Kick-off: dancing toy robot

Our brand needs a battery robot for children from three years, for next year's gift season. It walks forward, swings its arms, plays recorded tunes and flashes lights in its head. A contract manufacturer will build 100,000 a year, so it must go together without skilled fitting or adjustment. The ex-works price must not exceed €4.50, without cells.

What we need:

- **Size.** It fits our retail tray, 180 mm high, 150 mm wide and 90 mm deep, in any pose in which walking may stop. It weighs at most 350 g with cells.
- **Supply.** 4.5 V from AA cells (IEC LR6, up to 14.5 by 50.5 mm). It draws 1.6 W while dancing and runs 3 hours on a set.
- **Walking.** At least 25 mm/s on a smooth table.
- **Graphics.** The chest carries a printed panel 72 mm wide and 32 mm high. Nothing behind it may show through as a mark.
- **Rough play.** Children will hold the legs and twist the arms while it runs. That must not damage it.
- **Safety.** EN 71-1, EN IEC 62115 and ASTM F963 apply. In our terms:
  - a push or pull of 67 N on anything a child can grip releases no part;
  - a 5 mm rod cannot reach the moving parts through the body;
  - the cells can be reached only with a tool, and whatever fastens their cover stays with it;
  - it survives a drop of 850 mm onto a hard floor.

It is used indoors, on tables and floors. Parents change the cells; nobody services the rest. Processes, suppliers and the way it moves are open.

**Design reasoning**

**One motor for legs and arms**

I size everything for the full 350 g, which is 3.4 N on the table. Separate motors for legs and arms would be simple to arrange, but each needs its own gears, leads and driver. At €4.50 I allow one motor, and the arms take their motion from the legs.

For the gait I consider lifting the feet. The body must then lean over one foot at each step, with a heavy head on top. I choose a shuffle: both feet stay down, each on two rollers that turn only forward. The foot that swings back grips, and the other rolls on.

A crank with 3 mm of throw drives each leg 15 mm above the hip, so the leg swings asin(3/15) = 11.5° each way. The leg is 35 mm from hip to ankle, so one turn of the crank gives 4 × 35 × 3/15 = 28 mm of travel. A foot fixed to its leg would tip by the same 11.5°, so a bar parallel to the leg, 14 mm ahead of it, keeps the sole level.

**Packing the torso**

Three AA cells give the 4.5 V. In the feet they would sit low, but their leads would cross swinging joints. Upright in the back, they need a bay 56.4 mm high in a torso 62 mm high. The four walls, two of 1.5 and two of 1.3 mm, use up the other 5.6 mm, and the switch has no place. Crosswise, the bay is 44 mm high and the switch fits under it.

The gearbox stands in front of the bay, 40 mm wide between the legs. A 130-size motor lies across its bottom, with the gears above it.

**Torque and speed**

Each foot carries about half the weight, 1.7 N. If the foot that rolls on drags with 0.3 of that, 0.5 N, the other pushes back equally, and the crank needs 2 × 0.5 N × 35/15 × 3 mm = 7 mN m. With the arms and bearing friction I estimate 12. The motor gives about 0.7 mN m at 4,000 rpm. Two stages, 4 × 3.6, would leave only about 8 mN m. Three stages, 8:32, 10:36 and 10:36, make 51.8:1. At an assumed 70% efficiency that is 25 mN m at 77 rpm.

The gears are acetal, module 0.5. The pinions have shifted teeth, because 8 and 10 standard teeth would be undercut. The cranks' hubs run in greased holes of the ABS gearbox, and the two compound gears run on 2 mm steel pins. At these loads and speeds bought bearings would only add cost.

**When a child holds on**

At stall the motor could put about 1.7 × 51.8 × 0.7 = 62 mN m into a held leg. So the output gear is loose on its 3 mm hexagon shaft, and a spring holds it on four sloping teeth of a hub. I estimate that it slips at 28 mN m, above the 25 available while running and well below stall.

Each arm has a lever with a pin in the slot of its leg. The arm swings about 15° and goes back as the foot on its side goes forward. A second toothed clutch, eight teeth under a spring, lets a child turn the arm in clicks of 45°.

The legs need slots in the torso's floor. A curved shroud before and behind each shin, 26.5 mm about the hip, fills the slot. At full swing the shroud still reaches 14.2 mm of the slot's 16.2, so about 2 mm stays open at its end, and less than 3 mm beside it. The bar's own slot is 4.6 mm wide.

A 67 N push up at the toe, 37.3 mm ahead of the ankle, loads the bar at the end of its swing with 67 × 37.3/13.7 = 182 N. The bar is acetal, 6.4 × 3 mm. It buckles at π² × 2,800 × 14.4/35² = 325 N. Its steel pins are held on both sides of the bar, because one-sided pins would lever their plastic seats open.

**Shells and small metal**

At 100,000 a year the shells, legs, gears and pawls are injection moulded. The torso, the helmet and the gearbox are split so that their bearings lie across the seam or along the pull. Shell walls are mostly 1.5 mm with 1° of draft. The chest is flat and 1.8 mm thick, with ribs behind it and screw bosses cored down to the wall, to keep the print's ground plain. ABS takes the thread-forming screws directly, and 19 of the 25 screws are the same 2.3 × 8. Visor, ears and forehead lens are clear blue PC.

Contacts are stamped from steel and nickel plated. The cranks are die-cast in zinc, pin and all. Zinc gives less than acetal, so their sockets are slightly wide, and three narrow ribs in each crush against the shaft. The crank shaft is cut from hexagon bar of 42CrMo4, bought hardened and tempered, and a flat at each end, on opposite sides, sets the cranks half a turn apart without adjustment. Rollers, pawls, bars, cranks, shoulder levers, claws and ears each serve both sides from one shape.

Motor, speaker, slide switch, resettable fuse, lamps, plugs, clips, screws and all pins but the hip pin are bought. One board behind the visor carries the voice chip, the lamps and the motor's transistor. Two supply leads and two motor leads, 1 mm thick, go up the hollow neck to one keyed plug. A channel on the gearbox keeps the motor's leads off the crank.

**Closing it up**

1. Gears, motor and crank shaft go into the gearbox case, and the lid closes it.
2. Pawls and rollers drop into the upturned feet, and the soles shut them in. Legs and bars are pinned to the feet, then hung on the gearbox.
3. This drive goes into the front torso. Each arm is laid in its half bearing 2.8 mm out and pushed home, its pin entering the leg's slot.
4. The rear torso, with contacts, switch and leads, closes everything with four screws.
5. The helmet's front goes on the neck, the harness is plugged in, the ears are laid in, and the rear closes the head.

Parents open only the battery door. It has two tabs and two screws, and a clip on each screw keeps it in the door.

**Against the brief**

- **Tray: met.** It is 159 mm high, 131 wide and 75 deep at rest. With one arm forward and one foot back it is about 86 deep, of the 90 allowed. This holds with the arms as assembled; turned by hand, one forward and one back, they reach further.
- **Mass: met on paper.** The budget is 269 g with cells. The pieces may add up to nearer 310 g, so it must be weighed.
- **Supply: 4.5 V met.** The largest cells fit: three take 43.5 of the bay's 44 mm, and their length leaves the springs 4.2 mm. I estimate 0.35 A, which is 1.6 W, to be measured. Three hours take 1.05 Ah, about half of what an alkaline AA holds; to be tested.
- **Speed: to be tested.** A ratchet can lose up to one tooth, 2.5 mm, at each change of foot. That leaves at least 23 mm a turn, or 29 mm/s at 77 rpm. Part-used cells will be slower.
- **Printed panel: size met, plain ground in doubt.** The chest's flat is about 55 mm high, and still 74 mm wide at the top edge of a panel set at mid-height. But the deepest ribs behind it are about 1.5 mm thick at the root, over 80% of the wall, where about 60% is usual against sink marks. They must be thinned there before the tool is cut, and the first mouldings judged.
- **Held legs and twisted arms: missed at the end of a stride, otherwise to be tested.** Both slip torques depend on friction, and a leg forced at the end of its stride bypasses its clutch, as the next point shows.
- **67 N: to be tested, with one known weakness.** At the end of a stride the crank is in line with the push, and the clutch cannot slip. A 67 N shove on the foot then puts 67 × 35/14.7 = 160 N on the crank's 3 mm pin, about 106 MPa in bending. Acetal would yield, so the cranks are zinc, which yields only at about 220 MPa. The force acts 6.7 mm outside the middle of the crank's bearing. It bends the shaft with 160 × 6.7 = 1,070 N mm there, and with 820 N mm at the nearer clip's groove. On the groove's 2.3 mm core that is about 690 MPa, too much for C45, but 42CrMo4 yields at about 900. The groove's sharp corners raise the stress locally, so the shaft must also be tried under repeated shoves. Zinc and 42CrMo4 cost more than acetal and C45, and the cranks add 4 g. The weakness that remains is the leg's slot. The pin bears on only 2.5 mm of its 6.4 mm depth, and the ABS on each side is 2.7 mm thick. Before release its strength under 160 N must be worked out and tried. If it falls short, the slot needs thicker sides or a metal lining, which the model doesn't have. A broken piece would stay inside the torso, but the toy would stop walking.
- **5 mm rod: met by the gaps worked out above,** to be confirmed with the rod at every leg angle.
- **Cell access: met.** The door's two screws need a screwdriver, and their clips keep them in it.
- **Drop: to be tested.**
- **Standards: not shown yet.** The toy must pass EN 71-1, EN IEC 62115 and ASTM F963 before release.
- **Assembly without skill: to be tried** on a pilot run. The cranks and the harness plug are keyed.
- **Price: not costed.** Parts and labour must be added up against the €4.50 before release. One motor, moulded bearings, the common screw and the shared shapes serve it.

I accept two faults. The play of the leg and bar pins lets the body rock by an estimated 1.5°, because closer moulded bores might bind. The ratchets waste about a tenth of each stride.

design.py (build123d, millimetres) builds the pieces and their assembly, and ends with product, the parts list, where each made piece names the folder of its shop programs. Its other words: bodies: what moves as one, the first standing still; joins: how the copies of a body hold; joints: a tree, each at 0 in the pose drawn; holds_by: the pair that keeps a setting, or hand, or load; flexible: thin and springy; loops: pins that close a linkage; couples: gears, screws, belts and cables; followers: pushed along until they touch; rolls: how it runs on the floor; cables: drawn only; order: each copy with the way it comes from, and how far; show: about six seconds of the product at work; along: threaded on before the wire is fixed; yearly: how many are made in a year; spec: the ratings, loads, sizes and flows of such a product; turn: leaves its place by turning; drives: what moves each axis. Part 1 of 3:

FILE: design.py
"""Cosmic Cop dancing toy robot: one motor shuffles both legs and swings both arms; a chip plays and flashes."""

import math
from functools import cache

from build123d import *


# Mouldings
WALL = 1.5
THIN_WALL = 1.3  # of arms, feet, ears and the battery bay
CHEST_WALL = 1.8  # thicker, so that the ribs behind it leave no sink
RIB, BEARING_RIB = 1.0, 1.2  # at the tip
DRAFT = 1.0
RIB_DRAFT = 0.55
BORE_DRAFT = 0.55
SHUT_OFF = 3  # draft where steel shuts on steel
BURIED = 0.4  # ribs and bosses end this far under the skin
LIP_H, LIP_PLAY = 1.0, 0.05  # stepped seam between two halves
PRESS, LIGHT_PRESS = 0.06, 0.03  # interference of a press fit; the light one is for a steel pin in ABS
SLIP = 0.08  # play of a pin that only locates
PLAY, PIN_PLAY = 0.2, 0.12  # running clearance of a moulded bearing; the close one is for the steel pins of the legs' parallelogram
SIDE_PLAY = 0.25  # of a link between two lugs
KNURL = 0.08  # a knurl stands this much over its pin's diameter
TOOTH_GAP = 0.1  # the teeth of a slip clutch bear on their flanks, not on tips or roots

# Thread-forming screws
SCREW_D, SCREW_HEAD_D, SCREW_HEAD_H = 2.3, 4.4, 1.9
LONG_SCREW, SHORT_SCREW = 8, 6
SCREW_FLANGE_D, SCREW_FLANGE_T = 7, 0.5
CAPTIVE_SCREW, SCREW_NECK = 12, 7  # the neck slides in its clip further than the thread is long
NECK_CLIP_D, NECK_CLIP_T, SCREW_NECK_D = 4, 0.4, 1.5  # DIN 6799
PILOT_D, CLEAR_D, BOSS_D = 1.8, 2.6, 4.6
WELL_D, WELL_WALL, WELL_FLOOR = 4.9, 1.2, 2.0

# Torso
TORSO_Z0, TORSO_Z1 = 22.5, 84.5
TORSO_OUTLINE = [(-43.5, TORSO_Z0, 4), (43.5, TORSO_Z0, 4), (39.8, TORSO_Z1, 6), (-39.8, TORSO_Z1, 6)]
TORSO_EDGE = 3
CHEST_Y, CHEST_LEAN = -33.5, 7  # the chest is flat, to take a printed control panel
BACK_Y = 30
TORSO_SCREWS, TORSO_SEATS = [(35.2, 37), (34.2, 78.5)], (-19, -13)  # on each side, and the y of their heads' seats
WIDE_WELL_D = 6.2  # cores out the upper corners
NECK_W, NECK_DEPTH, NECK_FLANGE, NECK_PLAY = 22, 10, 3, 0.05  # square, so that it keys the head
LEG_HOLE_Y, LEG_HOLE_GAP, LEG_HOLE_DRAFT = 16.2, 1.1, 2.2
BAR_HOLE_W, BAR_HOLE_Y = 4.6, (-14.4, -22.6)  # too narrow for a 5 mm rod
FENCE_Y = -20.5  # rim of the gearbox's seat

# Battery bay for three AA cells, its door and the switch
CELL_D, CELL_L, CELL_NUB_D, CELL_NUB_H = 14.3, 50.3, 5.1, 1.2  # IEC LR6
CELL_PITCH, BAY_Z, BAY_FLOOR_Y = 14.6, 55.8, 13.2
BAY_HALF_W, BAY_HALF_H = 28.2, 22
BAY_BACK_Y = BAY_FLOOR_Y - THIN_WALL  # the floor's other face
CELL_Y = BAY_FLOOR_Y + CELL_D / 2 + 0.05
CELL_ZS = [BAY_Z - CELL_PITCH, BAY_Z, BAY_Z + CELL_PITCH]
CONTACT_T, CONTACT_W, CONTACT_SLOT, CONTACT_LIP = 0.4, 12, 1.0, 1.0
CONTACT_H = 2 * (CELL_Y - BAY_FLOOR_Y) - 0.2
CONTACT_TAB_W, CONTACT_TAB_L, CONTACT_EYE_D = 3, 4.2, 1.2
BARB_H, BARB_L = 0.3, 1.4  # on each edge; they bite into the slot
DIMPLE_D, DIMPLE_H = 3, 0.9
CELL_SPRING_D, CELL_SPRING_WIRE, CELL_SPRING_FREE = 5, 0.5, 7.2
CONTACT_X = BAY_HALF_W - CONTACT_T
CELL_SPRING_L = 2 * CONTACT_X - DIMPLE_H - CELL_L
DOOR_T, DOOR_LAP, DOOR_PLAY = 1.6, 1.3, 0.15
DOOR_TAB_X, DOOR_TAB_W, DOOR_TAB_L = 20, 6, 2
DOOR_RIB_X, DOOR_RIB_H = 25.5, 3.5
DOOR_SCREW, DOOR_LUG_D, DOOR_LUG_DEPTH = (17, 29.3), 7.4, 4.2  # on each side
DOOR_SEAT_Y = BACK_Y - SCREW_HEAD_H - 0.1
SWITCH_Z, SWITCH_Y, SWITCH_HOLES, SWITCH_PLATE_T = 28.4, 22.5, 16, 0.5
SWITCH_LEVER, SWITCH_TRAVEL, SWITCH_LUG_PITCH, SWITCH_H, SWITCH_LUG_L, SWITCH_LUG_W = 3, 3, 3, 5, 3, 1.6
FUSE_D, FUSE_T, FUSE_PITCH, FUSE_LEAD_D, FUSE_REACH = 6.9, 3, 5.1, 0.5, 10  # one lead is soldered to the switch's middle lug

# Helmet
HELMET_Z0, BROW_Z = 86, 123
HELMET_OFFSET = 2  # each half is turned about an axis this far behind the seam, which gives the seam its draft
CHEEK_PROFILE = [(27.2, HELMET_Z0), (31.2, 94), (33.6, 105), (34.6, 115), (34.9, BROW_Z - 0.5)]
DOME_Z, DOME_R, DOME_H = 127, 36.3, 30.7
CREST_W, CREST_H, CREST_Z0, CREST_TAPER = 27, 1.2, 108, 2.5
FACE_Y, JAW_EDGE, CHEEK_EDGE = -21.5, 2.5, 1.5
BROW_LINE = [(0, 109.5), (6, 112.3), (11.5, 117), (30, 121)]
WINDOW_HALF = [(0, 109.1, 1), (6, 111.9), (11.5, 116.6), (22.3, 118.9, 0.6), (20.8, 98, 5), (16.3, 93.5), (16.3, 88.2, 0.6)]
CROWN_HOLE_D = 3.4
HELMET_SCREWS, HELMET_SEATS = [(20.7, 91.7), (19.5, 139)], (-6, -9)  # on each side, and the y of their heads' seats
VISOR_PROFILE = [(28.2, 87), (30, 94), (31.3, 104), (31.9, 121)]
VISOR_WALL, VISOR_PLAY, VISOR_BACK_Y = 1.3, 0.15, -17.3
VISOR_BAND_Z, VISOR_BAND = 92.3, 0.5
BADGE_Z, BADGE_D, BADGE_POST_D, BADGE_Y, BADGE_T = 123, 14.5, 6.5, -35.8, 2.6
EAR_Z, EAR_D, EAR_X0, EAR_X1 = 109, 25, 25, 49
EAR_FLANGE_D = 27.6
EAR_STEPS, EAR_STEP = (37, 40.3, 43.6), 0.35
SPEAKER_Z, SPEAKER_Y = 124, 28.6
SOUND_HOLE_D, SOUND_RINGS = 2.4, [(4.8, 6), (9.6, 12)]

# Speaker, 28 mm
SPEAKER_D, SPEAKER_H, SPEAKER_RIM, SPEAKER_RIM_H = 28, 5, 2, 0.6
SPEAKER_TRAY, SPEAKER_FLOOR, SPEAKER_CUP, SPEAKER_VENT = 2.6, 22, 13.5, 2.2

# Board behind the visor; places are from its middle, seen from behind
BOARD_W, BOARD_H, BOARD_T, BOARD_R, BOARD_Z = 44, 32, 1.0, 2, 115.5
BOARD_SCREW, BOARD_HOLE_D = (18, 11.5), 2.7
LAMPS = [(-11, -9.5), (11, -9.5), (0, BADGE_Z - BOARD_Z)]
LAMP_PITCH, LAMP_HOLE_D = 2.54, 0.9
HARNESS_SOCKET, SPEAKER_SOCKET = (0, -12), (-9.5, 11.5)
PLUG_PITCH, PLUG_HOLE_D, SOCKET_H, PLUG_TOP, SOCKET_OFFSET = 2, 0.75, 6, 8, -0.55  # JST PH

# Motor, size 130
MOTOR_D, MOTOR_FLATS, MOTOR_L, MOTOR_CAP = 20.4, 15.4, 25.1, 5
MOTOR_BOSS_D, MOTOR_BOSS_H, MOTOR_REAR_BOSS_H, MOTOR_SHAFT_L = 6.15, 1.6, 2.1, 11.8
MOTOR_TAB_Y, MOTOR_TAB_Z, MOTOR_TAB_T, MOTOR_TAB_W, MOTOR_TAB_L = 7.6, 1.7, 0.4, 1.2, 4.3  # two, across the axis from each other
MOTOR_TAB_R, MOTOR_TAB_TURN = math.hypot(MOTOR_TAB_Y, MOTOR_TAB_Z), -math.degrees(math.atan2(MOTOR_TAB_Z, MOTOR_TAB_Y))

# Gear train; places are (y, z)
MODULE, PRESSURE_ANGLE, SHIFT, BACKLASH = 0.5, 20, 0.3, 0.05
WHEEL_ADDENDUM, PINION_ADDENDUM = 1, 0.85  # the shifted pinions' tips would be too sharp at full height
MOTOR_TEETH, FIRST_TEETH, PINION_TEETH, WHEEL_TEETH = 8, 32, 10, 36
WHEEL_W, PINION_W, SECOND_NECK = 2.5, 5, 5.5
PIN_D, GEAR_BORE, SHORT_PIN, LONG_PIN = 2, 2.12, 14, 20
CRANK_AT = (0, 60)
SECOND_AT = (CRANK_AT[0] - MODULE * (PINION_TEETH + WHEEL_TEETH) / 2, CRANK_AT[1])
FIRST_AT = (SECOND_AT[0], SECOND_AT[1] - MODULE * (PINION_TEETH + WHEEL_TEETH) / 2)
MOTOR_AT = (FIRST_AT[0], FIRST_AT[1] - MODULE * (MOTOR_TEETH + FIRST_TEETH) / 2)
PINION_X, FIRST_X, SECOND_X, OUTPUT_X = -17.4, -16.5, -13, -4
FIRST_PIN_X, SECOND_PIN_X = -19, -16.5
END_PLAY = 0.2
SHAFT_AF = 3  # hexagon
KEY_FLAT, KEY_L = 0.9, 7.5  # a deeper flat at each end, on opposite sides, sets the cranks half a turn apart; from the axis, and its length
CLUTCH_D, CLUTCH_HUB_D, CLUTCH_L, CLUTCH_TEETH, CLUTCH_TOOTH_W, CLUTCH_TOOTH_H = 11, 6.4, 5, 4, 2.4, 0.8
CLUTCH_FLANK = 40  # degrees
OUTPUT_L, OUTPUT_BORE = 4, 3.6  # the gear turns on the hexagon's corners when the clutch slips
CLUTCH_SPRING_D, CLUTCH_SPRING_WIRE, CLUTCH_SPRING_FREE = 5.6, 0.5, 12.8
CLIP_D, CLIP_T, CLIP_GROOVE_D, CLIP_GROOVE_W = 6, 0.6, 2.3, 0.7  # DIN 6799; the clutch's spring works between two of them
CLIP_X = CLUTCH_L - OUTPUT_X
THROW, CRANK_D, CRANK_T, CRANK_HUB_D, CRANK_HUB_L, CRANK_PIN_L, CRANK_SEAT = 3, 11, 2.5, 6, 6, 3, 1
CRANK_RIB_W = 0.3  # of the ribs in the crank's socket that crush on the shaft

# Gearbox
GEARBOX_X, GEARBOX_SEAM_X, GEARBOX_R, GEARBOX_RIM = 20, 6, 4.2, 1.2  # the rim is the wall all round, which carries no bearing
GEARBOX_Y0, GEARBOX_Y1, GEARBOX_Z0, GEARBOX_Z1 = -23.3, 11.1, 29.3, 76.2
GEARBOX_SCREWS = [(GEARBOX_Y0 + GEARBOX_R, GEARBOX_Z1 - GEARBOX_R), (GEARBOX_Y1 - GEARBOX_R, GEARBOX_Z1 - GEARBOX_R), (GEARBOX_Y1 - GEARBOX_R, GEARBOX_Z0 + GEARBOX_R)]
GEARBOX_SCREW_X, CHANNEL_Y = GEARBOX_SEAM_X - 2.5, -15
KEEPER_X, KEEPER_Y, KEEPER_Z = 33.1, (5.7, 8.5), (67.4, 68.8)  # a fin behind each shoulder lever
MOTOR_SEAT_D, MOTOR_SEAT_H = 8.8, 1  # a ring in the lid, which keeps the motor's tabs back from the parallel bar
MOTOR_X, MOTOR_PLAY = GEARBOX_X - WALL - MOTOR_SEAT_H - MOTOR_L, 0.4
CRANK_X = GEARBOX_X + 2 * END_PLAY
SHAFT_L = 2 * (CRANK_X + CRANK_SEAT)
CLUTCH_SPRING_L = CLIP_X - OUTPUT_X - OUTPUT_L

# Legs; x is counted from the robot's middle
HIP_Z, ANKLE_Z, PIVOT_D, HUB_D, BORE_LAND = 45, 10, 3, 6, 3
LEG_L = HIP_Z - ANKLE_Z
SHIN_X0, SHIN_X1, SHIN_Y, SHIN_EDGE = 21, 39, 9, 1.5
SHIN_Z0, SHIN_Z1, THIGH_Z0, THIGH_Z1 = -LEG_L - 3.5, -18.5, -13, 9.2  # from the hip
THIGH_X, THIGH_Y, LEVER_X0, LEVER_X1, LEVER_Y, HIP_HUB_X = 30.6, 4.7, 23.4, 29.8, 4.3, 32.7
SPINE_T = 3
SLOT_Z = (9.8, 20)  # above the hip
SHROUD_R, SHROUD_ANGLE, SHROUD_X = 26.5, 44, 37.5  # about the hip; it fills the torso's slot at every angle of the leg
BAR_Y, BAR_X0, BAR_T, BAR_W, BAR_HUB_D, BAR_HUB_X = -14, 22.7, 3, 6.4, 5.6, 31  # ahead of the leg
BAR_X1 = BAR_X0 + BAR_T
HIP_PIN_L, HIP_CLIP_X = 73, HIP_HUB_X + END_PLAY  # an E-clip keeps each leg on
SADDLE_X = HIP_CLIP_X + CLIP_T + 0.3
TOP_PIN_X, TOP_PIN_L = 19.5, 14  # the bar's upper pin
ANKLE_PIN_X, ANKLE_PIN_L, ANKLE_KNURL_L = 17.5, 24, 3
FOOT_PIN_X, FOOT_PIN_L, FOOT_KNURL_L = 17.8, 20, 4.5  # the bar's lower pin

# Feet
HEEL_Y = 33
FOOT_OUTLINE = [(17.5, -37.3, 6), (49.3, -32.6, 6), (47.4, HEEL_Y, 6), (14.1, HEEL_Y, 6)]
SOLE_Z0, SOLE_Z1, SOLE_RIM = 1.5, 4, 0.7
TOE_OUT, FOOT_EDGE = 8, 3
FOOT_PROFILE = [(-42, 0), (40, 0), (40, 10), (15, 16, 30), (-10, 16, 16), (-42, 6.2)]
FOOT_SCREWS, FOOT_SCREW_Z = [(42.6, -15.5), (24, 14.8)], 3.7
FOOT_HOLE_Y, FOOT_SLOT_Y = 10.8, -18.7  # for the shin and the bar
LUG_T, LUG_R = 1.6, 3.6  # round the steel pins
ROLLER_X, ROLLER_YS, ROLLER_D, TREAD_L, TREAD_BORE = 31.5, (-23.5, 23), 8, 6, 5
TREAD_STRETCH = 0.4  # the roller is this much larger than the tread's bore
RATCHET_TEETH, RATCHET_R0, RATCHET_R1, RATCHET_W, RATCHET_AT = 10, 2.75, 3.55, 2.8, 80
ROLLER_L = RATCHET_W + 2 * TREAD_L + 4 * END_PLAY  # a tread on each side of the ratchet
PAWL_AT, PAWL_D, PAWL_PEG_D, FINGER_W = (6, 4.2), 2.6, 2, 1.6  # from the roller's axis
PAWL_L = 2 * (ROLLER_X - BAR_X1 - LUG_T - 2 * SIDE_PLAY)
PAWL_STOP_Z, PAWL_LIFT = 10.65, 19  # the lift is in degrees, twice what a tooth gives
PAWL_WEIGHT = [(0, -0.4), (-3.6, 0.2), (-3.6, 1.3), (0, 0.9)]  # a paddle over the treads, which keeps the finger down

# Arms; x is counted from the inner face along the shoulder's axis
SHOULDER_X, SHOULDER_Z = 43.5, 69
ARM_SPLAY, ARM_PITCH, ELBOW_BEND = 8, 25, 30
ARM_W, ARM_SEAM_X, ARM_EDGE = 18.5, 15.5, 1.6
UPPER_ARM = [(-10, -10.5, 2), (10, -10.5, 2), (10, 9, 2), (-10, 9, 2)]
ELBOW_AT, ELBOW_GROOVE, FOREARM_L, FOREARM_T = (-9.9, -12), 1.5, 17, 16
ARM_PAD, ARM_PAD_H = 16, 2.5
COLLAR_D, COLLAR_GAP = 14, 0.3  # on the torso, round the arm's journal
JOURNAL_D, JOURNAL_L, SPINDLE_D, SPINDLE_ROOT_D = 11, 9.7, 5, 7
SHOULDER_RIB_Z = {-1: (-7.4, 6.4), 1: (-9, 7.6)}  # the inner bearing's edges, about the axis, in the front and the rear shell
CLICK_TEETH, CLICK_TOOTH_W, CLICK_TOOTH_H, CLICK_FLANK = 8, 1.7, 0.6, 45  # on the journal's end
CLICK_SPRING_D, CLICK_SPRING_WIRE, CLICK_SPRING_L, CLICK_SPRING_FREE = 7, 0.7, 5.6, 7.5
SPINDLE_END_X, SPRING_CUP_D = THIN_WALL + CLICK_SPRING_L, 10
ARM_SCREW, ARM_SCREW_X, ARM_PEG, ARM_PEG_D = (-6.3, -21.5), 8.5, (0, -6), 2.6
ARM_LEVER_R, ARM_LEVER_W, ARM_LEVER_T, ARM_LEVER_PIN_L = 9.7, 5.6, 2.3, 5.6
ARM_ENTRY = 2.8  # an arm is laid in its bearing this far out, then pushed home
CLAW_D, CLAW_BORE, CLAW_L, CLAW_GAP, CLAW_REACH = 15.8, 11.8, 10, 8.6, 10.2
WRIST_W, STEM_W, STEM_T = 8, 7, 3.6


# ---------------------------------------------------------------- shapes that many features share

def tan(degrees):
    return math.tan(math.radians(degrees))


def polar(r, degrees):
    return r * math.cos(math.radians(degrees)), r * math.sin(math.radians(degrees))


def rect(u0, u1, v0, v1, r=0):
    u0, u1 = sorted((u0, u1))
    return [(u0, v0, r), (u1, v0, r), (u1, v1, r), (u0, v1, r)]


def both_sides(half):
    """Corners of a symmetric outline, from those of its one half."""
    return half + [(-c[0], *c[1:]) for c in reversed(half) if c[0]]


def pairs(places):
    return [(side * u, v) for u, v in places for side in (1, -1)]


def outline(corners, inset=0):
    """A flat face through corners (u, v, radius), drawn in by inset."""
    if sum(a[0] * b[1] - b[0] * a[1] for a, b in zip(corners, corners[1:] + corners[:1])) < 0:
        corners = corners[::-1]
    points, bends = [Vector(*c[:2]) for c in corners], []
    for k, corner in enumerate(corners):
        come, go = (points[k] - points[k - 1]).normalized(), (points[(k + 1) % len(points)] - points[k]).normalized()
        turn = math.atan2(come.cross(go).Z, come.dot(go))
        inward = Vector(-come.Y - go.Y, come.X + go.X).normalized()
        at = points[k] + inward * (inset / math.cos(turn / 2))
        r = max(corner[2] - math.copysign(1, turn) * inset, 0) if corner[2:] and corner[2] else 0
        run = r * math.tan(abs(turn) / 2)
        bends.append((at - come * run, at + inward * math.copysign(r / math.cos(turn / 2) - r, turn), at + go * run, r))
    edges = []
    for k, (start, middle, end, r) in enumerate(bends):
        edges.append(Edge.make_line(bends[k - 1][2], start))
        if r:
            edges.append(Edge.make_three_point_arc(start, middle, end))
    return Face(Wire(edges))


def station(axis, at):
    """The sketch plane across an axis. Sketches are (y, z) across x, (x, z) across y and (x, y) across z."""
    return {"x": Plane.YZ.offset(at), "y": Plane.XZ.offset(-at), "z": Plane.XY.offset(at)}[axis]


def prism(axis, corners, start, end, draft=DRAFT, inset=0):
    """An outline extruded along an axis. It has its size at start, and narrows toward end by draft (widens, if that is negative)."""
    length = abs(end - start)
    if draft < 0:
        return prism(axis, corners, end, start, -draft, inset + length * tan(draft))
    face = outline(corners, inset)
    solid = Solid.extrude_taper(face, (0, 0, length), draft) if draft else Solid.extrude(face, (0, 0, length))
    return station(axis, start) * (solid if (end > start) == (axis != "y") else solid.mirror(Plane.XY))


def rod(axis, at, d, start, end, draft=0.0):
    """A round boss, pin or hole along an axis, d across at start."""
    way = Vector(*[(axis == name) * (end - start) for name in "xyz"])
    plane = Plane(station(axis, start).from_local_coords(at), z_dir=way)
    return Solid.make_cone(d / 2, d / 2 - way.length * tan(draft), way.length, plane) if draft else Solid.make_cylinder(d / 2, way.length, plane)


def lead_in(axis, at, d, mouth, way, size=0.3):
    """The chamfer at the mouth of a hole that runs on in the direction way."""
    return rod(axis, at, d + 2 * size, mouth, mouth + way * 2 * size, 45)


def well(axis, at, floor, mouth, grow=0):
    """The counterbore that takes a screw's head; grown, the tube round it."""
    return rod(axis, at, WELL_D + 2 * grow, floor - math.copysign(min(grow, WELL_FLOOR / 2), mouth - floor), mouth, -RIB_DRAFT)


def pilot(axis, at, mouth, end):
    """The hole that a screw forms its thread in; a deep one has draft."""
    deep = abs(end - mouth) > SHORT_SCREW + 0.6
    return rod(axis, at, PILOT_D + 0.05 * deep, mouth, end, BORE_DRAFT * deep).fuse(lead_in(axis, at, PILOT_D, mouth, math.copysign(1, end - mouth)))


def screws(places, seats):
    """Each screw of a pair of shells: its place and the y of its seat."""
    return [(at, seat) for place, seat in zip(places, seats) for at in pairs([place])]


def cored_boss(at, mouth, body):
    """A short boss in a front shell; its pilot hole goes down to the wall, so that the outside doesn't sink."""
    return rod("y", at, BOSS_D, mouth, -40, -RIB_DRAFT) & body(BURIED), pilot("y", at, mouth, -40) & body(WALL)


def screw_tube(at, seat, end):
    """The tube round a screw's well in a rear shell; it reaches across the seam to its boss."""
    return rod("y", at, WELL_D + 2 * WELL_WALL, seat - WELL_FLOOR, end, -RIB_DRAFT)


def seam_ring(body, outer, inner, way):
    """The band between two insets of a half shell's seam face, extruded by way."""
    faces = [max((f for f in body(inset).faces().filter_by(GeomType.PLANE) if abs(f.normal_at().dot(Vector(way).normalized())) > 0.999), key=lambda f: f.area) for inset in (outer, inner)]
    return Solid.extrude(faces[0], way).cut(Solid.extrude(faces[1], way))


def lip(body, way):
    return seam_ring(body, WALL / 2 + LIP_PLAY, WALL, Vector(way) * LIP_H)


def rebate(body, way):
    return seam_ring(body, WALL / 2 - LIP_PLAY, WALL + 2 * LIP_PLAY, Vector(way) * (LIP_H + 0.1))


def face_teeth(count, width, height, slope, inner, outer):
    """Radial teeth with flanks at that slope, of that width at z = 0; they stand on a face just under it."""
    flank = [(width / 2 - z / tan(slope), z) for z in (-TOOTH_GAP, height)]
    tooth = prism("x", both_sides(flank), inner, outer, 0)
    return [Rot(0, 0, 360 * k / count) * tooth for k in range(count)]


def hexagon(across_flats):
    return [polar(across_flats / math.sqrt(3), 60 * k) for k in range(6)]


# ---------------------------------------------------------------- torso

CHEST = Plane((0, CHEST_Y, TORSO_Z0), x_dir=(1, 0, 0), z_dir=(0, *polar(1, 180 - CHEST_LEAN)))
HELMET_FLOOR_Z = HELMET_Z0 + WALL
CONTACT_SEATS = [(-1, CELL_ZS[0], CONTACT_W), (-1, BAY_Z + CELL_PITCH / 2, CONTACT_W + CELL_PITCH),
                 (1, BAY_Z - CELL_PITCH / 2, CONTACT_W + CELL_PITCH), (1, CELL_ZS[2], CONTACT_W)]  # side, height, width
BAY_OUTLINE = rect(-BAY_HALF_W, BAY_HALF_W, BAY_Z - BAY_HALF_H, BAY_Z + BAY_HALF_H)
DOOR_OUTLINE = rect(-BAY_HALF_W - DOOR_LAP, BAY_HALF_W + DOOR_LAP, BAY_Z - BAY_HALF_H - DOOR_LAP, BAY_Z + BAY_HALF_H + DOOR_LAP, 2)
DOOR_Y, DOOR_TOP_Z = BACK_Y - DOOR_T, BAY_Z + BAY_HALF_H + DOOR_LAP
DOOR_SCREWS, DOOR_LUG_Y = pairs([DOOR_SCREW]), BACK_Y - DOOR_LUG_DEPTH
DOOR_LUGS = [[(x + side * DOOR_LUG_D / 2, v, r) for side, v, r in (
    (-1, z - DOOR_LUG_D / 2, 3.5), (1, z - DOOR_LUG_D / 2, 3.5), (1, BAY_Z - BAY_HALF_H + 1, 0), (-1, BAY_Z - BAY_HALF_H + 1, 0))] for x, z in DOOR_SCREWS]
LEAD_X = GEARBOX_X + 1.2  # the plus leads run beside the gearbox, along the bay's floor


def shoulder(side):
    """Where an arm's inner face meets its axis; x runs outward along the axis."""
    return Rot(0, 0, 90 - 90 * side) * Pos(SHOULDER_X, 0, SHOULDER_Z) * Rot(0, -ARM_SPLAY, 0)


@cache
def torso_body(half, inset=0):
    """The front (-1) or rear (1) half of the torso, solid."""
    with BuildPart() as body:
        add(prism("y", TORSO_OUTLINE, 0, 40 * half, inset=inset))
        split(bisect_by=CHEST.offset(-inset * CHEST_WALL / WALL) if half < 0 else Plane((0, BACK_Y - inset, 0), z_dir=(0, 1, 0)), keep=Keep.BOTTOM)
        fillet(body.faces().sort_by(Axis.Y)[0 if half < 0 else -1].edges(), TORSO_EDGE - inset)
    return body.part.solid()


def leg_hole(half, side):
    """The slot in the torso's floor. Its end is bevelled to follow the leg's shroud; in front it runs on, narrow, for the bar."""
    back, low, high = -half * (LIP_H + 1), TORSO_Z0 - 3, TORSO_Z0 + 5
    side_view = [(back, low - 1), (half * LEG_HOLE_Y, low - 1), (half * LEG_HOLE_Y, TORSO_Z0 + 0.7), (half * (LEG_HOLE_Y + 5.6), TORSO_Z0 + 5.7), (back, TORSO_Z0 + 5.7)]
    hole = prism("y", rect(side * (SHIN_X0 - LEG_HOLE_GAP), side * (SHIN_X1 + LEG_HOLE_GAP), low, high), back, half * 24, LEG_HOLE_DRAFT) & prism("x", side_view, -50, 50, 0)
    if half > 0:
        return hole
    middle = BAR_X0 + BAR_T / 2
    beside = prism("y", rect(0, side * middle, low - 1, high + 1), BAR_HOLE_Y[0], -30, 0)
    return hole - beside + prism("y", rect(side * (middle - BAR_HOLE_W / 2), side * (middle + BAR_HOLE_W / 2), low + 1, high - 2), *BAR_HOLE_Y, LEG_HOLE_DRAFT)


def torso_openings(half, reach=0):
    """What is open at the seam: the neck's bore, the legs' slots and the shoulders' bearings."""
    back = -half * (LIP_H + 1)
    neck = prism("y", rect(WALL - NECK_W / 2, NECK_W / 2 - WALL, TORSO_Z1 - 4, HELMET_FLOOR_Z + 4), back, half * (NECK_DEPTH - WALL), 3)
    bore = JOURNAL_D + PLAY
    bearing = rod("x", (0, 0), bore, -JOURNAL_L - 1, reach).fuse(Solid.make_box(JOURNAL_L + 1 + reach, abs(back), bore, Plane((-JOURNAL_L - 1, 0, -bore / 2))))
    return [neck, *[leg_hole(half, side) for side in (1, -1)], *[shoulder(side) * (bearing if side * half < 0 else bearing.mirror(Plane.XZ)) for side in (1, -1)]]


def neck_collar(half, inset=0):
    """The step under the helmet's floor, which carries the head"""
    return prism("y", rect(-NECK_W / 2 - NECK_FLANGE, NECK_W / 2 + NECK_FLANGE, TORSO_Z1 - 1 - 3 * inset, HELMET_Z0), 0, half * (NECK_DEPTH + NECK_FLANGE - inset), inset=inset)


def torso_frame(half):
    """What both halves have: the neck, the hip pin's saddles and the shoulders' bearings."""
    wall_y, flange_z = 36 * half, HELMET_FLOOR_Z + NECK_PLAY
    flange_y = NECK_DEPTH + NECK_FLANGE if half > 0 else VISOR_BACK_Y + 0.3  # in front it backs up the visor's chin
    neck = prism("y", rect(-NECK_W / 2, NECK_W / 2, TORSO_Z1 - 1, flange_z + 1), 0, half * NECK_DEPTH, 2)
    flange = prism("y", rect(-NECK_W / 2 - NECK_FLANGE, NECK_W / 2 + NECK_FLANGE, flange_z, flange_z + 2.1), 0, flange_y)
    saddle_z, rib_x = TORSO_SCREWS[0][1] if half > 0 else HIP_Z - 3.5, 0.3 - JOURNAL_L
    low, top = SHOULDER_RIB_Z[half]
    ribs, collars = [], []
    for side in (1, -1):  # each bearing rib is tied to the side wall
        ribs += [prism("y", plan, 0, wall_y, -RIB_DRAFT) for plan in (
            rect(side * SADDLE_X, side * (SADDLE_X + RIB), saddle_z, HIP_Z + 5), rect(side * (SADDLE_X + RIB / 2), side * 45, HIP_Z + 5 - RIB, HIP_Z + 5))]
        ribs += [shoulder(side) * prism("y", plan, 0, wall_y * side, -RIB_DRAFT) for plan in (
            rect(rib_x, rib_x + RIB, low, top), rect(rib_x + RIB / 2, 0, low, low + RIB), rect(rib_x + RIB / 2, 0, top - RIB, top))]
        collar = rod("x", (0, 0), COLLAR_D, -5, 0) & prism("y", rect(-6, -COLLAR_GAP, -COLLAR_D, COLLAR_D), 0, half * side * COLLAR_D)
        collars.append(shoulder(side) * collar - torso_body(half, WALL / 2))
    return [neck, neck_collar(half), flange, *collars, *[rib & torso_body(half, BURIED) for rib in ribs]]


def hip_pin_seat():
    return rod("x", (0, HIP_Z), PIVOT_D + PIN_PLAY, -HIP_PIN_L / 2, HIP_PIN_L / 2)


def make_torso_front():
    inside = torso_body(-1, BURIED)
    seat = rect(-GEARBOX_X - END_PLAY, GEARBOX_X + END_PLAY, GEARBOX_Z0 - END_PLAY, GEARBOX_Z1 + END_PLAY)
    rail_y, rail_gap = BAR_Y + 3.5, (PIVOT_D + PLAY) / 2
    with BuildPart() as shell:
        add(torso_body(-1))
        add(torso_body(-1, WALL), mode=Mode.SUBTRACT)
        add(lip(lambda inset: torso_body(-1, inset), (0, 1, 0)))
        add(torso_frame(-1))
        add(neck_collar(-1, WALL) + prism("y", rect(-NECK_W / 2 - WALL, NECK_W / 2 + WALL, TORSO_Z1 - 4, TORSO_Z1), 0, LIP_H, 0), mode=Mode.SUBTRACT)
        # the gearbox stands in a fence, on two ribs
        add((prism("y", seat, FENCE_Y, -36, -RIB_DRAFT, -RIB) - prism("y", seat, FENCE_Y, -37, RIB_DRAFT)) & inside)
        for x in (GEARBOX_SEAM_X - 16, GEARBOX_SEAM_X + 2):
            add(prism("y", rect(x, x + RIB, GEARBOX_Z0 - 0.6, GEARBOX_Z1 + 0.6), GEARBOX_Y0 - 0.05, -36, -RIB_DRAFT) & inside)
        for side in (1, -1):
            # the outer end of the bar's upper pin lies between two rails
            for way in (1, -1):
                add(prism("y", rect(side * (BAR_HUB_X + 0.3), side * (SADDLE_X + RIB / 2), HIP_Z + way * rail_gap, HIP_Z + way * (rail_gap + BEARING_RIB)), rail_y, -36, -RIB_DRAFT) & inside)
            add(prism("x", [(rail_y, HIP_Z - rail_gap - 0.4), (rail_y, HIP_Z + rail_gap + 0.4), (rail_y - 2 * rail_gap, HIP_Z)], side * BAR_HUB_X, side * (SADDLE_X - 0.15), 0), mode=Mode.SUBTRACT)
            # a notch in the shoulder's rib lets the lever slide home; the rear shell's rib then keeps it in
            notch = rect(-JOURNAL_L - 0.3, ARM_ENTRY + 0.3 - JOURNAL_L, SHOULDER_RIB_Z[-1][0] - 1, 0)
            add(shoulder(side) * prism("y", notch, 0, -side * (ARM_LEVER_W / 2 + 0.4)), mode=Mode.SUBTRACT)
        for at, seat_y in screws(TORSO_SCREWS, TORSO_SEATS):
            boss, hole = cored_boss(at, seat_y - WELL_FLOOR, lambda inset: torso_body(-1, inset))
            add(boss)
            add(hole, mode=Mode.SUBTRACT)
        add([*torso_openings(-1), hip_pin_seat()], mode=Mode.SUBTRACT)
    return shell.part


def bay_box(thickness):
    """The battery bay with walls of that thickness round it, and the steps that take the door."""
    return [prism("y", BAY_OUTLINE, BAY_FLOOR_Y - thickness, BACK_Y + 1, -DRAFT, -thickness),
            prism("y", DOOR_OUTLINE, DOOR_Y - thickness, BACK_Y + 1, -DRAFT, -DOOR_PLAY - thickness),
            *[rod("y", at, DOOR_LUG_D + 2 * (DOOR_PLAY + thickness), DOOR_LUG_Y - thickness, BACK_Y + 1, -DRAFT) for at in DOOR_SCREWS]]


def door_tab_slots():
    """Slots down the bay's top wall, which leave the back wall as a ledge for the door's tabs."""
    top = BAY_Z + BAY_HALF_H
    side_view = [(BAY_FLOOR_Y - 2, top - 1.6), (BACK_Y - WALL, top - 0.6), (BACK_Y - WALL, top + 3.8), (BAY_FLOOR_Y - 2, top + 4.2)]
    return [prism("x", side_view, x - 6, x + 6, 0) & prism("y", rect(x - DOOR_TAB_W / 2 - 0.3, x + DOOR_TAB_W / 2 + 0.3, top - 5, top + 8), BACK_Y, BAY_FLOOR_Y - 3, -3)
            for x in (-DOOR_TAB_X, DOOR_TAB_X)]


def wide_wells(grow=0):
    return [rod("y", at, WIDE_WELL_D + 2 * grow, WELL_FLOOR - grow, BACK_Y + 1, -RIB_DRAFT) for at in pairs(TORSO_SCREWS[1:])]


def make_torso_rear():
    inside = torso_body(1, BURIED)
    lip_x, slot_x = BAY_HALF_W - CONTACT_SLOT - CONTACT_LIP, BAY_HALF_W - CONTACT_SLOT
    grip_y, guide_y = BAY_FLOOR_Y + 2.8, BAY_FLOOR_Y + CONTACT_H - 2
    switch_screws = pairs([(SWITCH_HOLES / 2, SWITCH_Z)])
    door_thread_y, door_tip_y = DOOR_SEAT_Y - SCREW_NECK - 0.1, DOOR_SEAT_Y - CAPTIVE_SCREW
    with BuildPart() as shell:
        add(torso_body(1))
        add(torso_body(1, WALL), mode=Mode.SUBTRACT)
        add(torso_frame(1))
        add(neck_collar(1, WALL), mode=Mode.SUBTRACT)
        add([box & inside for box in bay_box(THIN_WALL)])
        # on the bay's floor, a pad holds the gearbox in its fence, and a rib keeps the switch's lead off the crank and the leg
        add(prism("y", rect(GEARBOX_SEAM_X + 1, GEARBOX_SEAM_X + 1 + WALL, CELL_ZS[0], CELL_ZS[2]), GEARBOX_Y1 + 0.05, BAY_FLOOR_Y - 1, -DRAFT))
        add(prism("y", rect(LEAD_X + 1.2, LEAD_X + 1.2 + WALL, HIP_Z, CRANK_AT[1] + 5), BAY_BACK_Y - 2.4, BAY_FLOOR_Y - 1, -DRAFT))
        add([screw_tube(at, seat_y, BACK_Y - 1) for at, seat_y in screws(TORSO_SCREWS, TORSO_SEATS)])
        for side in (1, -1):  # a rib ties each lower tube to the wall; the upper ones lie in the corners
            (low_x, low_z), (top_x, top_z), r = *TORSO_SCREWS, WIDE_WELL_D / 2 + WELL_WALL
            add(prism("y", rect(side * low_x, side * 46, low_z - RIB / 2, low_z + RIB / 2), 0, BACK_Y, -RIB_DRAFT) & inside)
            add(prism("y", rect(side * (top_x - r), side * 46, top_z - r, 90, r), 0, BACK_Y, -RIB_DRAFT) & inside)
            add(prism("y", rect(side * (BAY_HALF_W + 1), side * top_x, top_z - 3, 90), BAY_FLOOR_Y - 1, BACK_Y, -RIB_DRAFT) & inside)
        add([rod("y", at, BOSS_D, SWITCH_Y, BACK_Y - 1, -DRAFT) for at in switch_screws])
        for x, z in DOOR_SCREWS:
            add(rod("y", (x, z), BOSS_D + 0.2, door_tip_y - 1.7, DOOR_LUG_Y - 1, -DRAFT))
            add(prism("y", rect(x - 1.8, x + 1.8, z, BAY_Z - BAY_HALF_H - 0.8), door_tip_y - 1.7, DOOR_LUG_Y - 1, -DRAFT))
        add(rebate(lambda inset: torso_body(1, inset), (0, 1, 0)), mode=Mode.SUBTRACT)
        # the bay, with ribs between the cells and a T-slot for each contact
        add([*bay_box(0), *[prism("y", lug, DOOR_Y, BACK_Y + 1, -DRAFT, -DOOR_PLAY - 0.1) for lug in DOOR_LUGS]], mode=Mode.SUBTRACT)
        for side in (1, -1):
            add(prism("y", rect(side * lip_x, side * (BAY_HALF_W + 0.8), BAY_Z - BAY_HALF_H - 0.6, BAY_Z + BAY_HALF_H + 0.6), BAY_FLOOR_Y - 0.1, guide_y, RIB_DRAFT))
            z = BAY_Z + side * CELL_PITCH / 2
            add(prism("y", rect(-20, 20, z - WALL / 2, z + WALL / 2), BAY_FLOOR_Y - 0.1, BAY_FLOOR_Y + 4.3))
        for side, z, width in CONTACT_SEATS:
            slot = rect(side * slot_x, side * BAY_HALF_W, z - (width - PRESS) / 2, z + (width - PRESS) / 2)
            add([prism("y", slot, BAY_FLOOR_Y, grip_y, 0), prism("y", slot, grip_y, guide_y + 1, -RIB_DRAFT, -PRESS)], mode=Mode.SUBTRACT)
            add(prism("y", rect(side * (lip_x - 1), side * (slot_x + 0.3), z - width / 2 + 1.3, z + width / 2 - 1.3), BAY_FLOOR_Y, guide_y + 1, -RIB_DRAFT), mode=Mode.SUBTRACT)
            for edge in (z - width / 2, z + width / 2):  # crush ribs wedge the plate's edges against the wall
                add(prism("y", rect(side * (slot_x - 0.2), side * (CONTACT_X + PRESS / 2), edge - 0.9, edge + 0.9), BAY_FLOOR_Y - 0.1, grip_y, 0))
            if width == CONTACT_W:
                add(prism("y", rect(side * slot_x, side * BAY_HALF_W, z - CONTACT_TAB_W / 2 - 0.2, z + CONTACT_TAB_W / 2 + 0.2), BAY_FLOOR_Y, BAY_FLOOR_Y - 2, 0), mode=Mode.SUBTRACT)
        add(door_tab_slots(), mode=Mode.SUBTRACT)
        for x, z in DOOR_SCREWS:  # each lug's pocket opens into the bay; under it the screw's neck has room, and then its thread bites
            add(prism("y", rect(x - 2.2, x + 2.2, z, BAY_Z - BAY_HALF_H + 0.5), DOOR_LUG_Y, BACK_Y, -DRAFT), mode=Mode.SUBTRACT)
            add([rod("y", (x, z), CLEAR_D, door_thread_y, DOOR_LUG_Y + 1, -BORE_DRAFT), pilot("y", (x, z), door_thread_y, door_tip_y - 0.7)], mode=Mode.SUBTRACT)
        # the switch's slot lies in a shallow recess
        reach = (SWITCH_LEVER + SWITCH_TRAVEL + 1) / 2
        add(prism("y", rect(-reach, reach, SWITCH_Z - 2, SWITCH_Z + 2, 0.5), BACK_Y + 1, BACK_Y - WALL - 0.2, 0), mode=Mode.SUBTRACT)
        add(prism("y", rect(-reach - 2, reach + 2, SWITCH_Z - 2.7, SWITCH_Z + 2.7, 1), BACK_Y - 0.3, BACK_Y + 1, -3), mode=Mode.SUBTRACT)
        add([pilot("y", at, SWITCH_Y, BACK_Y - 1.2) for at in switch_screws], mode=Mode.SUBTRACT)
        for at, seat_y in screws(TORSO_SCREWS, TORSO_SEATS):
            add([well("y", at, seat_y, BACK_Y + 1), rod("y", at, CLEAR_D, seat_y - WELL_FLOOR, seat_y)], mode=Mode.SUBTRACT)
        add([*wide_wells(), *torso_openings(1), hip_pin_seat()], mode=Mode.SUBTRACT)
    return shell.part


def make_battery_door():
    with BuildPart() as door:
        add([prism("y", DOOR_OUTLINE, BACK_Y, DOOR_Y), *[prism("y", lug, BACK_Y, DOOR_Y, inset=-0.05) for lug in DOOR_LUGS]])
        for x in (-DOOR_TAB_X, DOOR_TAB_X):
            add(prism("y", rect(x - DOOR_TAB_W / 2, x + DOOR_TAB_W / 2, DOOR_TOP_Z - 3.5, DOOR_TOP_Z + DOOR_TAB_L), DOOR_Y, DOOR_Y - WALL))
            add(prism("y", rect(x - RIB / 2, x + RIB / 2, BAY_Z - BAY_HALF_H + 0.8, DOOR_TOP_Z - 3), DOOR_Y, CELL_Y + CELL_D / 2 + 0.2))  # keeps the cells down
        for z in (BAY_Z - BAY_HALF_H + 0.8, BAY_Z - CELL_PITCH / 2, BAY_Z + CELL_PITCH / 2):  # deep ribs along the lower edge and between the cells
            add(prism("y", rect(-DOOR_RIB_X, DOOR_RIB_X, z - RIB / 2, z + RIB / 2), DOOR_Y - DOOR_RIB_H, DOOR_Y, -RIB_DRAFT))
        for at in DOOR_SCREWS:  # an E-clip on its neck keeps each screw in the door; it lies in a recess under the lug
            add(rod("y", at, DOOR_LUG_D, DOOR_Y, DOOR_LUG_Y, DRAFT))
            add([rod("y", at, WELL_D, DOOR_SEAT_Y, BACK_Y, -DRAFT), rod("y", at, CLEAR_D, DOOR_LUG_Y, BACK_Y)], mode=Mode.SUBTRACT)
            add(rod("y", at, NECK_CLIP_D + 0.6, DOOR_SEAT_Y - WALL, DOOR_LUG_Y, -DRAFT), mode=Mode.SUBTRACT)
    return door.part


def contact_outline(width, tab=False):
    corners = rect(-width / 2, width / 2, -CONTACT_H / 2, CONTACT_H / 2, 0.6)
    foot = 1 - CONTACT_H / 2
    barb = [(width / 2, foot), (width / 2 + BARB_H, foot + BARB_L - BARB_H), (width / 2, foot + BARB_L)]
    if not tab:  # a link goes in either edge first
        barb += [(u, -v) for u, v in reversed(barb)]
    corners = [*corners[:2], *barb, *corners[2:], *[(-u, v) for u, v in reversed(barb)]]
    if tab:
        root, tip, half = -CONTACT_H / 2, -CONTACT_H / 2 - CONTACT_TAB_L, CONTACT_TAB_W / 2
        corners[1:1] = [(-half, root, 0.2), (-half, tip, 1), (half, tip, 1), (half, root, 0.2)]
    return corners


CONTACT_EYE = (0, -CONTACT_H / 2 - CONTACT_TAB_L + CONTACT_TAB_W / 2)


def contact_plate(width, dimple=None, tab=False):
    with BuildPart() as plate:
        extrude(outline(contact_outline(width, tab)), CONTACT_T)
        if dimple is not None:
            add(rod("z", (dimple, 0), DIMPLE_D, CONTACT_T + DIMPLE_H, CONTACT_T, -45))
            add(rod("z", (dimple, 0), DIMPLE_D, DIMPLE_H, 0, -45), mode=Mode.SUBTRACT)
        if tab:
            with Locations(CONTACT_EYE):
                Hole(CONTACT_EYE_D / 2)
    return plate.part


def make_link_contact():
    return contact_plate(CONTACT_W + CELL_PITCH, dimple=CELL_PITCH / 2)


def make_plus_contact():
    return contact_plate(CONTACT_W, dimple=0, tab=True)


def make_minus_contact():
    return contact_plate(CONTACT_W, tab=True)


def coil(d, wire, length):
    with BuildPart() as spring:
        with BuildSketch():
            Circle(d / 2)
            Circle(d / 2 - wire, mode=Mode.SUBTRACT)
        extrude(amount=length)
    return spring.part


def make_cell_spring():
    return coil(CELL_SPRING_D, CELL_SPRING_WIRE, CELL_SPRING_L)


# ---------------------------------------------------------------- head

def helmet_profile(inset, raised=0):
    """Half of the helmet's section as (radius, z); raised: that of the crest."""
    r, h = DOME_R + raised - inset, DOME_H + raised - inset
    dome = [(r * math.cos(t), DOME_Z + h * math.sin(t)) for t in map(math.radians, (0, 15, 30, 45, 60, 75))] + [(0, DOME_Z + h)]
    with BuildSketch(Plane.XZ) as section:
        with BuildLine():
            if raised:
                start = (r - 2.6, CREST_Z0 - 2)
                Spline(start, (r - 0.7, BROW_Z - 5), *dome, tangents=[(0.2, 1), (-1, 0)])
            else:
                cheek = [(u - inset * (1.1 if v < 100 else 1), v) for u, v in CHEEK_PROFILE]
                start, brow = (cheek[0][0] - 1, HELMET_Z0 - 2), (r - 0.3, BROW_Z + 0.5)
                Spline(start, *cheek)
                Line(cheek[-1], brow)
                Spline(brow, *dome[1:], tangents=[(0.15, 1), (-1, 0)])
            Polyline(dome[-1], (0, start[1]), start)
        make_face()
    return section.sketch


def half_turn(section):
    """A section turned through the front half, about an axis behind the seam."""
    with BuildPart() as turned:
        revolve(section, Axis.Z, -180)
    return Pos(0, HELMET_OFFSET, 0) * turned.part


@cache
def helmet_body(half, inset=0):
    """The front (-1) or rear (1) half of the helmet, solid and without its face."""
    if half > 0:
        return helmet_body(-1, inset).mirror(Plane.XZ)
    with BuildPart() as body:
        add(half_turn(helmet_profile(inset)))
        add(half_turn(helmet_profile(inset, CREST_H)) & prism("y", rect(-CREST_W / 2, CREST_W / 2, CREST_Z0, 170), 0, -40, CREST_TAPER, inset))
        add(prism("y", rect(-50, 50, HELMET_Z0, 180), 0, -45, DRAFT, inset), mode=Mode.INTERSECT)
        fillet(body.faces().sort_by(Axis.Z)[0].edges().sort_by(Axis.Y)[0], JAW_EDGE - inset)
    return body.part.solid()


@cache
def faced_helmet(inset=0):
    """The front half, cut back to the cheek guards under the brow."""
    under_brow = both_sides([*BROW_LINE, (40, BROW_LINE[-1][1]), (40, HELMET_Z0 - 6)])
    with BuildPart() as body:
        add(helmet_body(-1, inset))
        add(prism("y", [(u, v + inset * 1.15) for u, v in under_brow], FACE_Y + inset, -42, -DRAFT), mode=Mode.SUBTRACT)
        if not inset:
            cheeks = body.faces().filter_by(Plane.XZ).sort_by(Axis.Y)[0]
            fillet(cheeks.edges().filter_by(lambda edge: edge.center().Z < BROW_LINE[0][1] - 1), CHEEK_EDGE)
    return body.part.solid()


def helmet_openings(half, reach=0):
    """What is open at the seam: the holes for the neck, the ears and that in the crown."""
    back = -half * (LIP_H + 1)
    ear_d, crown = EAR_D + 0.3, DOME_Z + DOME_H
    holes = [prism("y", rect(-NECK_W / 2 - 0.15, NECK_W / 2 + 0.15, HELMET_Z0 - 3, HELMET_Z0 + 5), 0, half * (NECK_DEPTH + 0.15), 2),
             prism("y", rect(-NECK_W / 2 - 0.15, NECK_W / 2 + 0.15, HELMET_Z0 - 3, HELMET_Z0 + 5), 0, back, 0),
             rod("z", (0, 0), CROWN_HOLE_D, crown - 3, crown + 3 + reach),
             prism("y", rect(-CROWN_HOLE_D / 2, CROWN_HOLE_D / 2, crown - 3, crown + 3), 0, back, 0)]
    for side in (1, -1):
        start, end = side * (EAR_X0 + 0.5), side * (EAR_X1 + reach)
        holes += [rod("x", (0, EAR_Z), ear_d, start, end), prism("y", rect(start, end, EAR_Z - ear_d / 2, EAR_Z + ear_d / 2), 0, back, 0)]
    return holes


def ear_ribs(half, inside):
    """The ear's flange lies between a notched rib and a stop, which a web ties to each other."""
    ribs, outer = [], EAR_X0 + THIN_WALL + 0.3
    for side in (1, -1):
        ribs.append(prism("y", rect(side * outer, side * (outer + BEARING_RIB), EAR_Z - 14.5, EAR_Z + 15.5), 0, 30 * half, -RIB_DRAFT) & inside)
        ribs.append(prism("y", rect(side * (EAR_X0 - 0.25), side * (EAR_X0 - 0.25 - BEARING_RIB), EAR_Z - 3, EAR_Z + 5), 9 * half, 30 * half, -RIB_DRAFT) & inside)
        ribs.append(prism("y", rect(side * (EAR_X0 - 0.8), side * (outer + 0.5), EAR_Z, EAR_Z + 2), (EAR_FLANGE_D / 2 + 0.4) * half, 30 * half, -RIB_DRAFT) & inside)
    return ribs


def badge_seat(grow=0):
    return rod("y", (0, BADGE_Z), BADGE_D + 0.8 + 2 * grow, BADGE_Y + BADGE_T + grow, BADGE_Y - 2, -DRAFT)


def make_helmet_front():
    inside, seat_y = faced_helmet(BURIED), BADGE_Y + BADGE_T
    board_screws = pairs([(BOARD_SCREW[0], BOARD_Z + BOARD_SCREW[1])])
    with BuildPart() as shell:
        add(faced_helmet())
        add(faced_helmet(WALL), mode=Mode.SUBTRACT)
        add(lip(lambda inset: helmet_body(-1, inset), (0, 1, 0)))
        add(ear_ribs(-1, inside))
        for at, mouth in [*[(at, y - WELL_FLOOR) for at, y in screws(HELMET_SCREWS, HELMET_SEATS)], *[(at, VISOR_BACK_Y - VISOR_WALL) for at in board_screws]]:
            boss, hole = cored_boss(at, mouth, faced_helmet)
            add(boss)
            add(hole, mode=Mode.SUBTRACT)
        # the forehead's lens lies round a post; light reaches it through four holes
        add(badge_seat(1.3) & inside)
        add(badge_seat(), mode=Mode.SUBTRACT)
        add(rod("y", (0, BADGE_Z), BADGE_POST_D, seat_y, BADGE_Y))
        add(rod("y", (0, BADGE_Z), BADGE_POST_D - 2.6, seat_y + 2, BADGE_Y + WALL, DRAFT), mode=Mode.SUBTRACT)
        for k in range(4):
            u, v = polar((BADGE_D + BADGE_POST_D) / 4, 45 + 90 * k)
            add(rod("y", (u, BADGE_Z + v), 3.2, seat_y - 0.1, seat_y + 2), mode=Mode.SUBTRACT)
        add(prism("y", both_sides(WINDOW_HALF), FACE_Y + WALL + 0.3, FACE_Y - 1, 0), mode=Mode.SUBTRACT)
        add(helmet_openings(-1), mode=Mode.SUBTRACT)
    return shell.part

def make_helmet_rear():
    inside, middle = helmet_body(1, BURIED), (0, SPEAKER_Z)
    with BuildPart() as shell:
        add(helmet_body(1))
        add(helmet_body(1, WALL), mode=Mode.SUBTRACT)
        add(ear_ribs(1, inside))
        for at, seat_y in screws(HELMET_SCREWS, HELMET_SEATS):
            add([screw_tube(at, seat_y, 0), screw_tube(at, seat_y, 34) & inside])
        add([prism("y", rect(x - 3.3, x + 3.3, HELMET_Z0, z), 0, 34, -RIB_DRAFT) & inside for x, z in pairs(HELMET_SCREWS[:1])])
        # the speaker's rim lies on a ledge in a ring, behind the sound holes
        add((rod("y", middle, SPEAKER_D + 2.6, SPEAKER_Y - 2.5, 38, -DRAFT) - rod("y", middle, SPEAKER_D - 3, SPEAKER_Y - 3, 39, DRAFT)) & inside)
        add(rod("y", middle, SPEAKER_D + 0.2, SPEAKER_Y, SPEAKER_Y - 3, -DRAFT), mode=Mode.SUBTRACT)
        holes = [(0, 0)] + [polar(r, 90 + 360 * k / count) for r, count in SOUND_RINGS for k in range(count)]
        add([rod("y", (u, SPEAKER_Z + v), SOUND_HOLE_D, SPEAKER_Y + 1, 38) for u, v in holes], mode=Mode.SUBTRACT)
        add(rebate(lambda inset: helmet_body(1, inset), (0, 1, 0)), mode=Mode.SUBTRACT)
        for at, seat_y in screws(HELMET_SCREWS, HELMET_SEATS):
            add([well("y", at, seat_y, 36), rod("y", at, CLEAR_D, seat_y - WELL_FLOOR, seat_y)], mode=Mode.SUBTRACT)
        add(helmet_openings(1), mode=Mode.SUBTRACT)
    return shell.part


@cache
def visor_body(inset=0):
    points = [(r - inset, z) for r, z in VISOR_PROFILE]
    with BuildSketch(Plane.XZ) as section:
        with BuildLine():
            if inset:
                Spline(*points)
            else:  # a band along the chin stands a little proud
                crease = (points[1][0] - 0.4, VISOR_BAND_Z)
                Polyline((points[0][0], points[0][1]), (points[0][0] + VISOR_BAND, points[0][1]), (crease[0] + VISOR_BAND, crease[1] - VISOR_BAND), crease)
                Spline(crease, *points[2:])
            Polyline(points[-1], (0, points[-1][1]), (0, points[0][1]), points[0])
        make_face()
    return half_turn(section.sketch) & prism("y", [c[:2] for c in both_sides(WINDOW_HALF)] if inset else both_sides(WINDOW_HALF), VISOR_BACK_Y, -32, DRAFT, VISOR_PLAY + inset)


def make_visor():
    with BuildPart() as visor:
        add(visor_body())
        for x, z in pairs([(BOARD_SCREW[0], BOARD_Z + BOARD_SCREW[1])]):  # tabs under the board's screws
            add(prism("y", rect(x - 3.3, x + 3.3, z - 12, z + 3.3, 2), VISOR_BACK_Y, VISOR_BACK_Y - VISOR_WALL))
            add(rod("y", (x, z), CLEAR_D, VISOR_BACK_Y, VISOR_BACK_Y - VISOR_WALL), mode=Mode.SUBTRACT)
        for side in (1, -1):  # lugs behind the cheeks take the push on the board's plugs
            add(prism("y", rect(side * 20.2, side * 22.7, 104, 109), VISOR_BACK_Y, FACE_Y + WALL + 0.2))
        add(visor_body(VISOR_WALL), mode=Mode.SUBTRACT)
    return visor.part


def make_forehead_lens():
    inner, outer = (BADGE_POST_D + SLIP) / 2, BADGE_D / 2
    middle = (inner + outer) / 2
    with BuildPart() as lens:
        with BuildSketch(Plane.XZ):  # two rings with a fine groove between them
            Polygon((inner + 0.3, 0), (outer, 0), (outer - 0.05, BADGE_T - 0.3), (outer - 0.35, BADGE_T), (middle + 0.4, BADGE_T), (middle, BADGE_T - 0.4),
                    (middle - 0.4, BADGE_T), (inner, BADGE_T), (inner, 0.3), align=None)
        revolve(axis=Axis.Z)
    return lens.part


def make_ear():
    length, r, steps = EAR_X1 - EAR_X0, EAR_D / 2, []
    for k, x in enumerate(EAR_STEPS):
        at = r - (x - EAR_X0) * tan(DRAFT) - k * EAR_STEP
        steps += [(at, x - EAR_X0), (at - EAR_STEP, x - EAR_X0 + EAR_STEP)]
    tip = steps[-1][0] - 0.3
    with BuildPart() as ear:
        with BuildSketch(Plane.XZ):
            add(outline([(r - THIN_WALL, 0), (EAR_FLANGE_D / 2, 0), (EAR_FLANGE_D / 2 - 0.05, THIN_WALL), (r, THIN_WALL), *steps, (tip, length - 0.9, 2.6), (0, length),
                         (0, length - THIN_WALL), (tip - THIN_WALL, length - 0.8 - THIN_WALL, 1.2), (steps[0][0] - THIN_WALL - 0.2, steps[0][1])]))
        revolve(axis=Axis.Z)
    return ear.part


def plug_pins(at, ways):
    return [(at[0] + (k - (ways - 1) / 2) * PLUG_PITCH, at[1]) for k in range(ways)]


def make_board():
    with BuildPart() as board:
        with BuildSketch():
            RectangleRounded(BOARD_W, BOARD_H, BOARD_R)
            with Locations(*pairs([BOARD_SCREW])):
                Circle(BOARD_HOLE_D / 2, mode=Mode.SUBTRACT)
            with Locations(*LAMPS), GridLocations(LAMP_PITCH, 0, 2, 1):
                Circle(LAMP_HOLE_D / 2, mode=Mode.SUBTRACT)
            with Locations(*plug_pins(HARNESS_SOCKET, 4), *plug_pins(SPEAKER_SOCKET, 2)):
                Circle(PLUG_HOLE_D / 2, mode=Mode.SUBTRACT)
        extrude(amount=BOARD_T)
    return board.part


# ---------------------------------------------------------------- gearbox

def gear_outline(teeth, shift):
    """Involute teeth; one points along +x."""
    angle, pitch = math.radians(PRESSURE_ANGLE), MODULE * teeth / 2
    base, root, tip = pitch * math.cos(angle), pitch + MODULE * (shift - 1.25), pitch + MODULE * (shift + (PINION_ADDENDUM if shift > 0 else WHEEL_ADDENDUM))
    thickness = MODULE * (math.pi / 2 + 2 * shift * math.tan(angle)) - BACKLASH

    def half_width(r):
        roll = math.acos(min(base / r, 1))
        return math.degrees(thickness / (2 * pitch) + math.tan(angle) - angle - math.tan(roll) + roll)

    middle, edges = (base + tip) / 2, []
    for k in range(teeth):
        at = 360 * k / teeth
        rise, fall = ([polar(r, at + way * half_width(r)) for r in (root, base, middle, tip)] for way in (-1, 1))
        edges += [Edge.make_line(*rise[:2]), Edge.make_three_point_arc(*rise[1:]), Edge.make_line(rise[3], fall[3]), Edge.make_three_point_arc(*fall[:0:-1]),
                  Edge.make_line(fall[1], fall[0]), Edge.make_line(fall[0], polar(root, at + 360 / teeth - half_width(root)))]
    return Face(Wire(edges))


def meshed(turn, teeth, toward, other_teeth):
    """The turn of a gear that meshes with one at that turn, and lies in the direction toward from it."""
    return toward + 180 - (turn - toward) * teeth / other_teeth + 180 / other_teeth


def make_motor_pinion():
    with BuildPart() as pinion:
        extrude(gear_outline(MOTOR_TEETH, SHIFT), PINION_W)
        Hole((PIN_D - PRESS) / 2)
    return pinion.part


def compound_gear(teeth, neck):
    with BuildPart() as gear:
        extrude(gear_outline(teeth, -SHIFT), WHEEL_W)
        if neck:
            add(rod("z", (0, 0), MODULE * PINION_TEETH + 1.3, WHEEL_W + neck, WHEEL_W, -DRAFT))
        extrude(Plane.XY.offset(WHEEL_W + neck) * gear_outline(PINION_TEETH, SHIFT), PINION_W)
        Hole(GEAR_BORE / 2)
        add(lead_in("z", (0, 0), GEAR_BORE, 0, 1), mode=Mode.SUBTRACT)
    return gear.part


def make_first_gear():
    return compound_gear(FIRST_TEETH, 0)


def make_second_gear():
    return compound_gear(WHEEL_TEETH, SECOND_NECK)
